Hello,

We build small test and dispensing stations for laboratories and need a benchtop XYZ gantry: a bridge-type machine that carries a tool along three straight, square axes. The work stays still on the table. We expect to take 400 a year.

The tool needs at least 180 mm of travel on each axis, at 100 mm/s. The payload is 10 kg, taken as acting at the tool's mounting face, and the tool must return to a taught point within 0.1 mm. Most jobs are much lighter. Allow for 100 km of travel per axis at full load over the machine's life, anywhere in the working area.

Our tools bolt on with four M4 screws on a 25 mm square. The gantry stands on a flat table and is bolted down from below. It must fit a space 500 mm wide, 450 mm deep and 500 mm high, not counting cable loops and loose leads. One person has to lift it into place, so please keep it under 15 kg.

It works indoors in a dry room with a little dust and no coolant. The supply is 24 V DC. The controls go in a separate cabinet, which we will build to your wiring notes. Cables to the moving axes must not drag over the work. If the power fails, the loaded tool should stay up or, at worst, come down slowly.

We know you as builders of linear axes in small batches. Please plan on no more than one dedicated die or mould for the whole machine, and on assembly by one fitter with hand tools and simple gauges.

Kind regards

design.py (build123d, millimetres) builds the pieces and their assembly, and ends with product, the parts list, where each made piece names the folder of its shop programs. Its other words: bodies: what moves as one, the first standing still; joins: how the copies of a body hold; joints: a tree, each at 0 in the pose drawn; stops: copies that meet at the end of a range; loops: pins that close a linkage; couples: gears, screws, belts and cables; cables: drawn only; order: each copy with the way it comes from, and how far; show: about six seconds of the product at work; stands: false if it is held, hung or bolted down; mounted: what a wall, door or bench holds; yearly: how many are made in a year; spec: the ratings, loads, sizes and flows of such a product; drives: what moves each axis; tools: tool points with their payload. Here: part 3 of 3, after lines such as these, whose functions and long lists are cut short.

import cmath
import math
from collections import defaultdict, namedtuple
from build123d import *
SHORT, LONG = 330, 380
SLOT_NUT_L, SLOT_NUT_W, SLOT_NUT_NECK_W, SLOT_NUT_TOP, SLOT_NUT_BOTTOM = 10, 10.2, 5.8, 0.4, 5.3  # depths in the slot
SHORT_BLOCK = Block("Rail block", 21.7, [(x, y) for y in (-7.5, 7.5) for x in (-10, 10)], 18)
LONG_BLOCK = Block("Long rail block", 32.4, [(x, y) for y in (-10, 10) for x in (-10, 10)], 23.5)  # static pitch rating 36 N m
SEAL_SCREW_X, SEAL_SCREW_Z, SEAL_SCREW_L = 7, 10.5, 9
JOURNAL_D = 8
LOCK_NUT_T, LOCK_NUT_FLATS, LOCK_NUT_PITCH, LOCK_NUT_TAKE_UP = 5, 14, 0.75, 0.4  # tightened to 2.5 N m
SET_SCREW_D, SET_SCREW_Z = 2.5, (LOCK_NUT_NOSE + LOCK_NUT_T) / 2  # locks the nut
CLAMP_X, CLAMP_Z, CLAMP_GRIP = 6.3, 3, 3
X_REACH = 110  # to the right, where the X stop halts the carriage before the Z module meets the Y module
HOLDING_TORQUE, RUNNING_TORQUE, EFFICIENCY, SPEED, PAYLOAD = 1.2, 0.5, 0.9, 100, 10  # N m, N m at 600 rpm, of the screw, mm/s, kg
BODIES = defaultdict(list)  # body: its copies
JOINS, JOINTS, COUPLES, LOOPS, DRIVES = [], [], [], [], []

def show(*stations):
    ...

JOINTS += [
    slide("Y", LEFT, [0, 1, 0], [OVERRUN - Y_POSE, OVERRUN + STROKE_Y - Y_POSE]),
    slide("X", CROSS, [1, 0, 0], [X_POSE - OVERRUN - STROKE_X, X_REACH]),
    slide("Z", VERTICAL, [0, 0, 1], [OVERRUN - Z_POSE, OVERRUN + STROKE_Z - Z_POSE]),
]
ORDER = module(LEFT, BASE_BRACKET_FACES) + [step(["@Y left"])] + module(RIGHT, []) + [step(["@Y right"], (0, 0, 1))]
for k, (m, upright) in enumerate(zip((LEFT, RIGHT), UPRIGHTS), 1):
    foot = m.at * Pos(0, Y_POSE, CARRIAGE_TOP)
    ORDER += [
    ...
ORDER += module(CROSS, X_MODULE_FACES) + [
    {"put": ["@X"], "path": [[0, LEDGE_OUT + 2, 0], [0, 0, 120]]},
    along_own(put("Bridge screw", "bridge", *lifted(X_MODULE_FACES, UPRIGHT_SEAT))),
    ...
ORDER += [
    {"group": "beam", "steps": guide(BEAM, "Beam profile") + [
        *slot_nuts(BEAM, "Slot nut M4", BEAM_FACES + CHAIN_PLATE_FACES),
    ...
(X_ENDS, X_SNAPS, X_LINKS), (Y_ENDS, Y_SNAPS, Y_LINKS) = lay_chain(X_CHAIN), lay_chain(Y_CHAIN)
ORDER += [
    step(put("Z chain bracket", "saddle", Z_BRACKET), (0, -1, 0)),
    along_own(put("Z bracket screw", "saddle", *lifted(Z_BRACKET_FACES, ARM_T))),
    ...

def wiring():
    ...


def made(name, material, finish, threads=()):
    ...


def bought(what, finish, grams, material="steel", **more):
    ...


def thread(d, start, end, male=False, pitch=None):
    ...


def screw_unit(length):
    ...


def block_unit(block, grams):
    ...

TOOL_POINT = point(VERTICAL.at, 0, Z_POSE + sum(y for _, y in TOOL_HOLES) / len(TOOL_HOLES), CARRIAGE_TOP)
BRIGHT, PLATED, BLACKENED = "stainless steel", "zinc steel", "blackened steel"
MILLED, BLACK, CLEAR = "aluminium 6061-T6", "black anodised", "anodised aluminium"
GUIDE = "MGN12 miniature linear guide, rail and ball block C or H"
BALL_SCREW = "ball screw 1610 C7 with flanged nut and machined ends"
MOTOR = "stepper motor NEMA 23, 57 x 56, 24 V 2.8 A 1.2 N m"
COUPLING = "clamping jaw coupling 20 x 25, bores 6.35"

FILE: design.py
CHAIN = "drag chain 15 x 20, pitch 20, with snap-open bars and end links with tie mounts"
FIXED_BEARING = "angular contact ball bearing 708 A, 8 x 22 x 7, sealed, 1.4 kN axial"

product = {
    "name": "XYZ ball screw gantry",
    "yearly": 400,
    "pieces": {
        **made("Short profile", "aluminium 6063-T6", CLEAR),
        **made("Long profile", "aluminium 6063-T6", CLEAR),
        **made("Beam profile", "aluminium 6063-T6", CLEAR),
        **made("End plate", MILLED, BLACK),
        **made("Motor plate", MILLED, BLACK),
        **made("Bearing support", MILLED, BLACK),
        **made("Carriage", MILLED, BLACK),
        **made("Base carriage", MILLED, BLACK),
        **made("Lock nut", "free-cutting steel 11SMnPb30", BLACKENED, [thread(JOURNAL_D, (0, 0, 0), (0, 0, LOCK_NUT_T), pitch=LOCK_NUT_PITCH)]),
        **made("X stop", MILLED, CLEAR),
        **made("Foot", MILLED, BLACK),
        **made("Upright", MILLED, BLACK),
        **made("Spacer block", MILLED, BLACK),
        **made("Spacer shim", "stainless steel 304", "stainless steel"),
        **made("Adapter plate", MILLED, BLACK),
        **made("Beam cap", "aluminium 5052-H32", BLACK),
        **made("Chain plate", "stainless steel 304", "stainless steel"),
        **made("Z chain bracket", "stainless steel 304", "stainless steel"),
        **made("Base bracket", "stainless steel 304", "stainless steel"),
        "Short rail": bought(GUIDE, BRIGHT, 179),
        "Long rail": bought(GUIDE, BRIGHT, 211),
        "Rail block": block_unit(SHORT_BLOCK, 30),
        "Long rail block": block_unit(LONG_BLOCK, 50),
        "Return cap": bought(GUIDE, "#1f8a55 plastic", 1.2, "acetal (POM)"),
        "End seal": bought(GUIDE, "#c8202a plastic", 0.4, "rubber NBR"),
        "Seal screw": bought(GUIDE, BRIGHT, 0.1, threads=[thread(1.6, (0, 0, 0), (0, 0, -SEAL_SCREW_L), True)]),
        "Short ball screw": screw_unit(SHORT),
        "Long ball screw": screw_unit(LONG),
        "Ball nut": bought(BALL_SCREW, BRIGHT, 215),
        "Nut wiper": bought(BALL_SCREW, "black plastic", 1, "acetal (POM)"),
        "Fixed bearing outer": bought(FIXED_BEARING, BRIGHT, 8.5),
        "Fixed bearing inner": bought(FIXED_BEARING, BRIGHT, 3.5),
        "Shim ring": bought("ground shim washer 8 x 12 x 1.5, in steps of 0.01", BRIGHT, 0.7),
        "Set screw": bought("set screw M2.5 x 3 with brass tip", BLACKENED, 0.1, threads=[thread(SET_SCREW_D, (0, 0, 0), (0, 0, (JOURNAL_D - LOCK_NUT_FLATS) / 2), True)]),
        "Far bearing outer": {"bought": "BEARING 698", "finish": BRIGHT},
        "Far bearing inner": {"bought": "BEARING 698", "finish": BRIGHT},
        "Circlip": bought("circlip DIN 471 8 x 0.8", "steel", 0.2, "spring steel", flexible=True),
        "Coupling hub": bought(COUPLING, "aluminium", 7, "aluminium", threads=[thread(2.5, (CLAMP_X, -0.4, CLAMP_Z), (CLAMP_X, -7, CLAMP_Z))]),
        "Spider": bought(COUPLING, "#e23b3b plastic", 1.3, "TPU"),
        "Clamp screw": {"bought": "ISO4762 M2.5x8", "finish": BLACKENED},
        "Motor front cap": bought(MOTOR, "aluminium", 65, "aluminium"),
        "Motor stator": bought(MOTOR, "black paint", 425),
        "Motor rear cap": bought(MOTOR, "aluminium", 60, "aluminium"),
        "Motor grommet": bought(MOTOR, "black plastic", 1, "PA6"),
        "Motor rotor": bought(MOTOR, BRIGHT, 150),
        "Chain fixed end": bought(CHAIN, "black plastic", 6, "PA6-GF30"),
        "Chain link": bought(CHAIN, "black plastic", 6, "PA6-GF30"),
        "Chain moving end": bought(CHAIN, "black plastic", 6, "PA6-GF30"),
        "Home switch": bought("shielded inductive home switch for slot 6, 24 V 10 mA, range 2 mm", "grey plastic", 4, "PBT-GF30"),
        "Switch screw": {"bought": "ISO10642 M3x6", "finish": PLATED},
        "Motor socket": bought("keyed socket, 4 poles at 3 mm, 5 A, with fixing lug", "white plastic", 2, "PA6"),
        "Switch socket": bought("keyed socket, 3 poles at 3 mm, 5 A, with fixing lug", "white plastic", 1.5, "PA6"),
        "Motor plug": bought("keyed plug with latch, 4 poles at 3 mm, 5 A", "white plastic", 1, "PA6"),
        "Switch plug": bought("keyed plug with latch, 3 poles at 3 mm, 5 A", "white plastic", 1, "PA6"),
        "Base connector": bought("D-sub connector DA-15, 5 A a pin", PLATED, 8),
        "Jack post": bought("D-sub jack post M3", "nickel", 1, "brass", threads=[thread(3, (0, 0, 0), (0, 0, -5), True)]),
        "Dowel": {"bought": "ISO2338 3x10"},
        "Short dowel": {"bought": "ISO2338 3x8"},
        **{f"Slot nut M{d}": bought(f"sliding nut with spring ball for slot 6, M{d}", PLATED, 2, threads=[thread(d, (0, 0, -SLOT_NUT_TOP), (0, 0, -SLOT_NUT_BOTTOM))]) for d in (3, 4)},
        "Chain nut": {"bought": "ISO10511 M4", "finish": PLATED},
        "Jack nut": {"bought": "ISO4032 M3", "finish": PLATED},
        "Cable tie": bought("cable tie 2.5 x 100, cut short", "black plastic", 0.2, "PA6", flexible=True),
        "Rail screw": {"bought": "ISO4762 M3x8", "finish": BLACKENED},
        "Stop screw": {"bought": "ISO4762 M3x25", "finish": PLATED},
        "Block screw": {"bought": "ISO4762 M3x6", "finish": BLACKENED},
        "Spacer screw": {"bought": "ISO4762 M3x10", "finish": BLACKENED},
        "Nut screw": {"bought": "ISO4762 M5x20", "finish": BLACKENED},
        "Support screw": {"bought": "ISO4762 M4x8", "finish": BLACKENED},  # tightened to 3 N m, as is the anchor screw
        "Anchor screw": {"bought": "ISO10642 M4x30", "finish": PLATED},
        "Plate screw": {"bought": "ISO4762 M5x16", "finish": BLACKENED},
        "Motor screw": {"bought": "ISO4762 M4x12", "finish": BLACKENED},
        "Upright screw": {"bought": "ISO4762 M4x10", "finish": BLACKENED},
        "Foot screw": {"bought": "ISO4762 M4x10", "finish": BLACKENED},
        "Bridge screw": {"bought": "ISO4762 M4x8", "finish": BLACKENED},
        "Adapter screw": {"bought": "ISO4762 M4x12", "finish": BLACKENED},
        "Z screw": {"bought": "ISO4762 M4x10", "finish": BLACKENED},
        "Cap screw": {"bought": "ISO7380 M5x12", "finish": PLATED},
        "Base bracket screw": {"bought": "ISO7380 M4x6", "finish": PLATED},
        "Z bracket screw": {"bought": "ISO7380 M4x8", "finish": PLATED},
        "Short chain screw": {"bought": "ISO7380 M4x10", "finish": PLATED},
        "Long chain screw": {"bought": "ISO7380 M4x12", "finish": PLATED},
        "Socket screw": {"bought": "ISO7380 M3x5", "finish": PLATED},
    },
    "bodies": {"base": BODIES["base"], **BODIES},
    "joins": JOINS,
    "joints": JOINTS,
    "stops": [{"joint": "X", "at": X_REACH, "between": ["Carriage-1", "X stop-1"]}],  # the controller's limit lies 3 short of it
    "loops": LOOPS,
    "couples": COUPLES,
    "drives": DRIVES,
    "tools": [{"on": "Carriage-2", "at": TOOL_POINT, "payload_kg": PAYLOAD}],  # at the right end of X the right Y block bears 14.4 N m of its static 36
    # The cabinet holds a 24 V 14.6 A (350 W) supply, the controller, four step and direction drivers (2.8 A a phase, 4 A peak) and the stop circuit.
    #   Drive rail    24 V, through the contactor and a 4 A fuse for each driver; motor cores are 0.34 mm2, and all plugs bear 5 A
    #   Control rail  24 V, 2 A fuse, ahead of the contactor: controller, safety relay, contactor coil
    #   Switch rail   24 V 40 mA, from the control rail through a 0.5 A fuse; switch cores are 0.14 mm2
    # The latching stop button, or any driver's alarm, ramps all four motors down; 0.3 s later the safety relay drops the contactor and cuts the drives.
    # There are no brakes, encoders or fans, and at rest the drivers hold the axes. The Z phases pass the four changeover contacts of a 5 A relay, whose
    # coil is fed behind driver 4's fuse and through its ready output. When it drops it parts the phases from the driver and then closes each
    # through a 3.3 ohm 5 W resistor, so that a full load is braked even from full speed, and sinks at about 10 mm/s. It does not hold the load:
    # Z is parked at the bottom before the power is switched off.
    # Each Y driver has a step output of its own. They run in step, but in homing each stops at its own switch, which squares the bridge; homing
    # follows every stop, and is given up if one side runs 1 mm past the other.
    #   Y left motor    driver 1, step output 1         four leads to Motor plug-3
    #   Y right motor   driver 2, step output 2         four leads to Motor plug-4
    #   X motor         driver 3, step output 3         Base connector pins 1-4, Y chain, Motor socket-2, Motor plug-2
    #   Z motor         driver 4, step output 4         Z relay, Base connector pins 5-8, Y and X chains, Motor socket-1, Motor plug-1
    #   Y left switch   input 1, switch rail, 10 mA     three cores to Switch plug-3
    #   Y right switch  input 2, switch rail, 10 mA     three cores to Switch plug-4
    #   X switch        input 3, switch rail, 10 mA     Base connector pins 9-11, Y chain, Switch socket-2, Switch plug-2
    #   Z switch        input 4, switch rail, 10 mA     Base connector pins 12-14, Y and X chains, Switch socket-1, Switch plug-1
    # Pin 15 is free. The cabinet's cables go onto the base connector and the four Y plugs.
    "cables": wiring(),
    "order": ORDER,
    "show": show((0, 0, 0), (-97, 138, 20), (-97, 138, -70), (-97, 138, -30), (107, -62, -30), (107, -62, -100), (0, 0, 0)),
    "mounted": ["Short profile-1", "Short profile-2"],  # bolted from under the table, to drop-in nuts in their lower slots
    "stands": False,
    "spec": {
        "grams": 11500,
        "volts": 24,
        "mates": [["Carriage-2", "holes 25"], ["Motor plate-4", "NEMA 23"]],
        "loads": [{"on": "Carriage-2", "newtons": 9.81 * PAYLOAD, "way": [0, 0, -1], "at": TOOL_POINT}],
    },
}
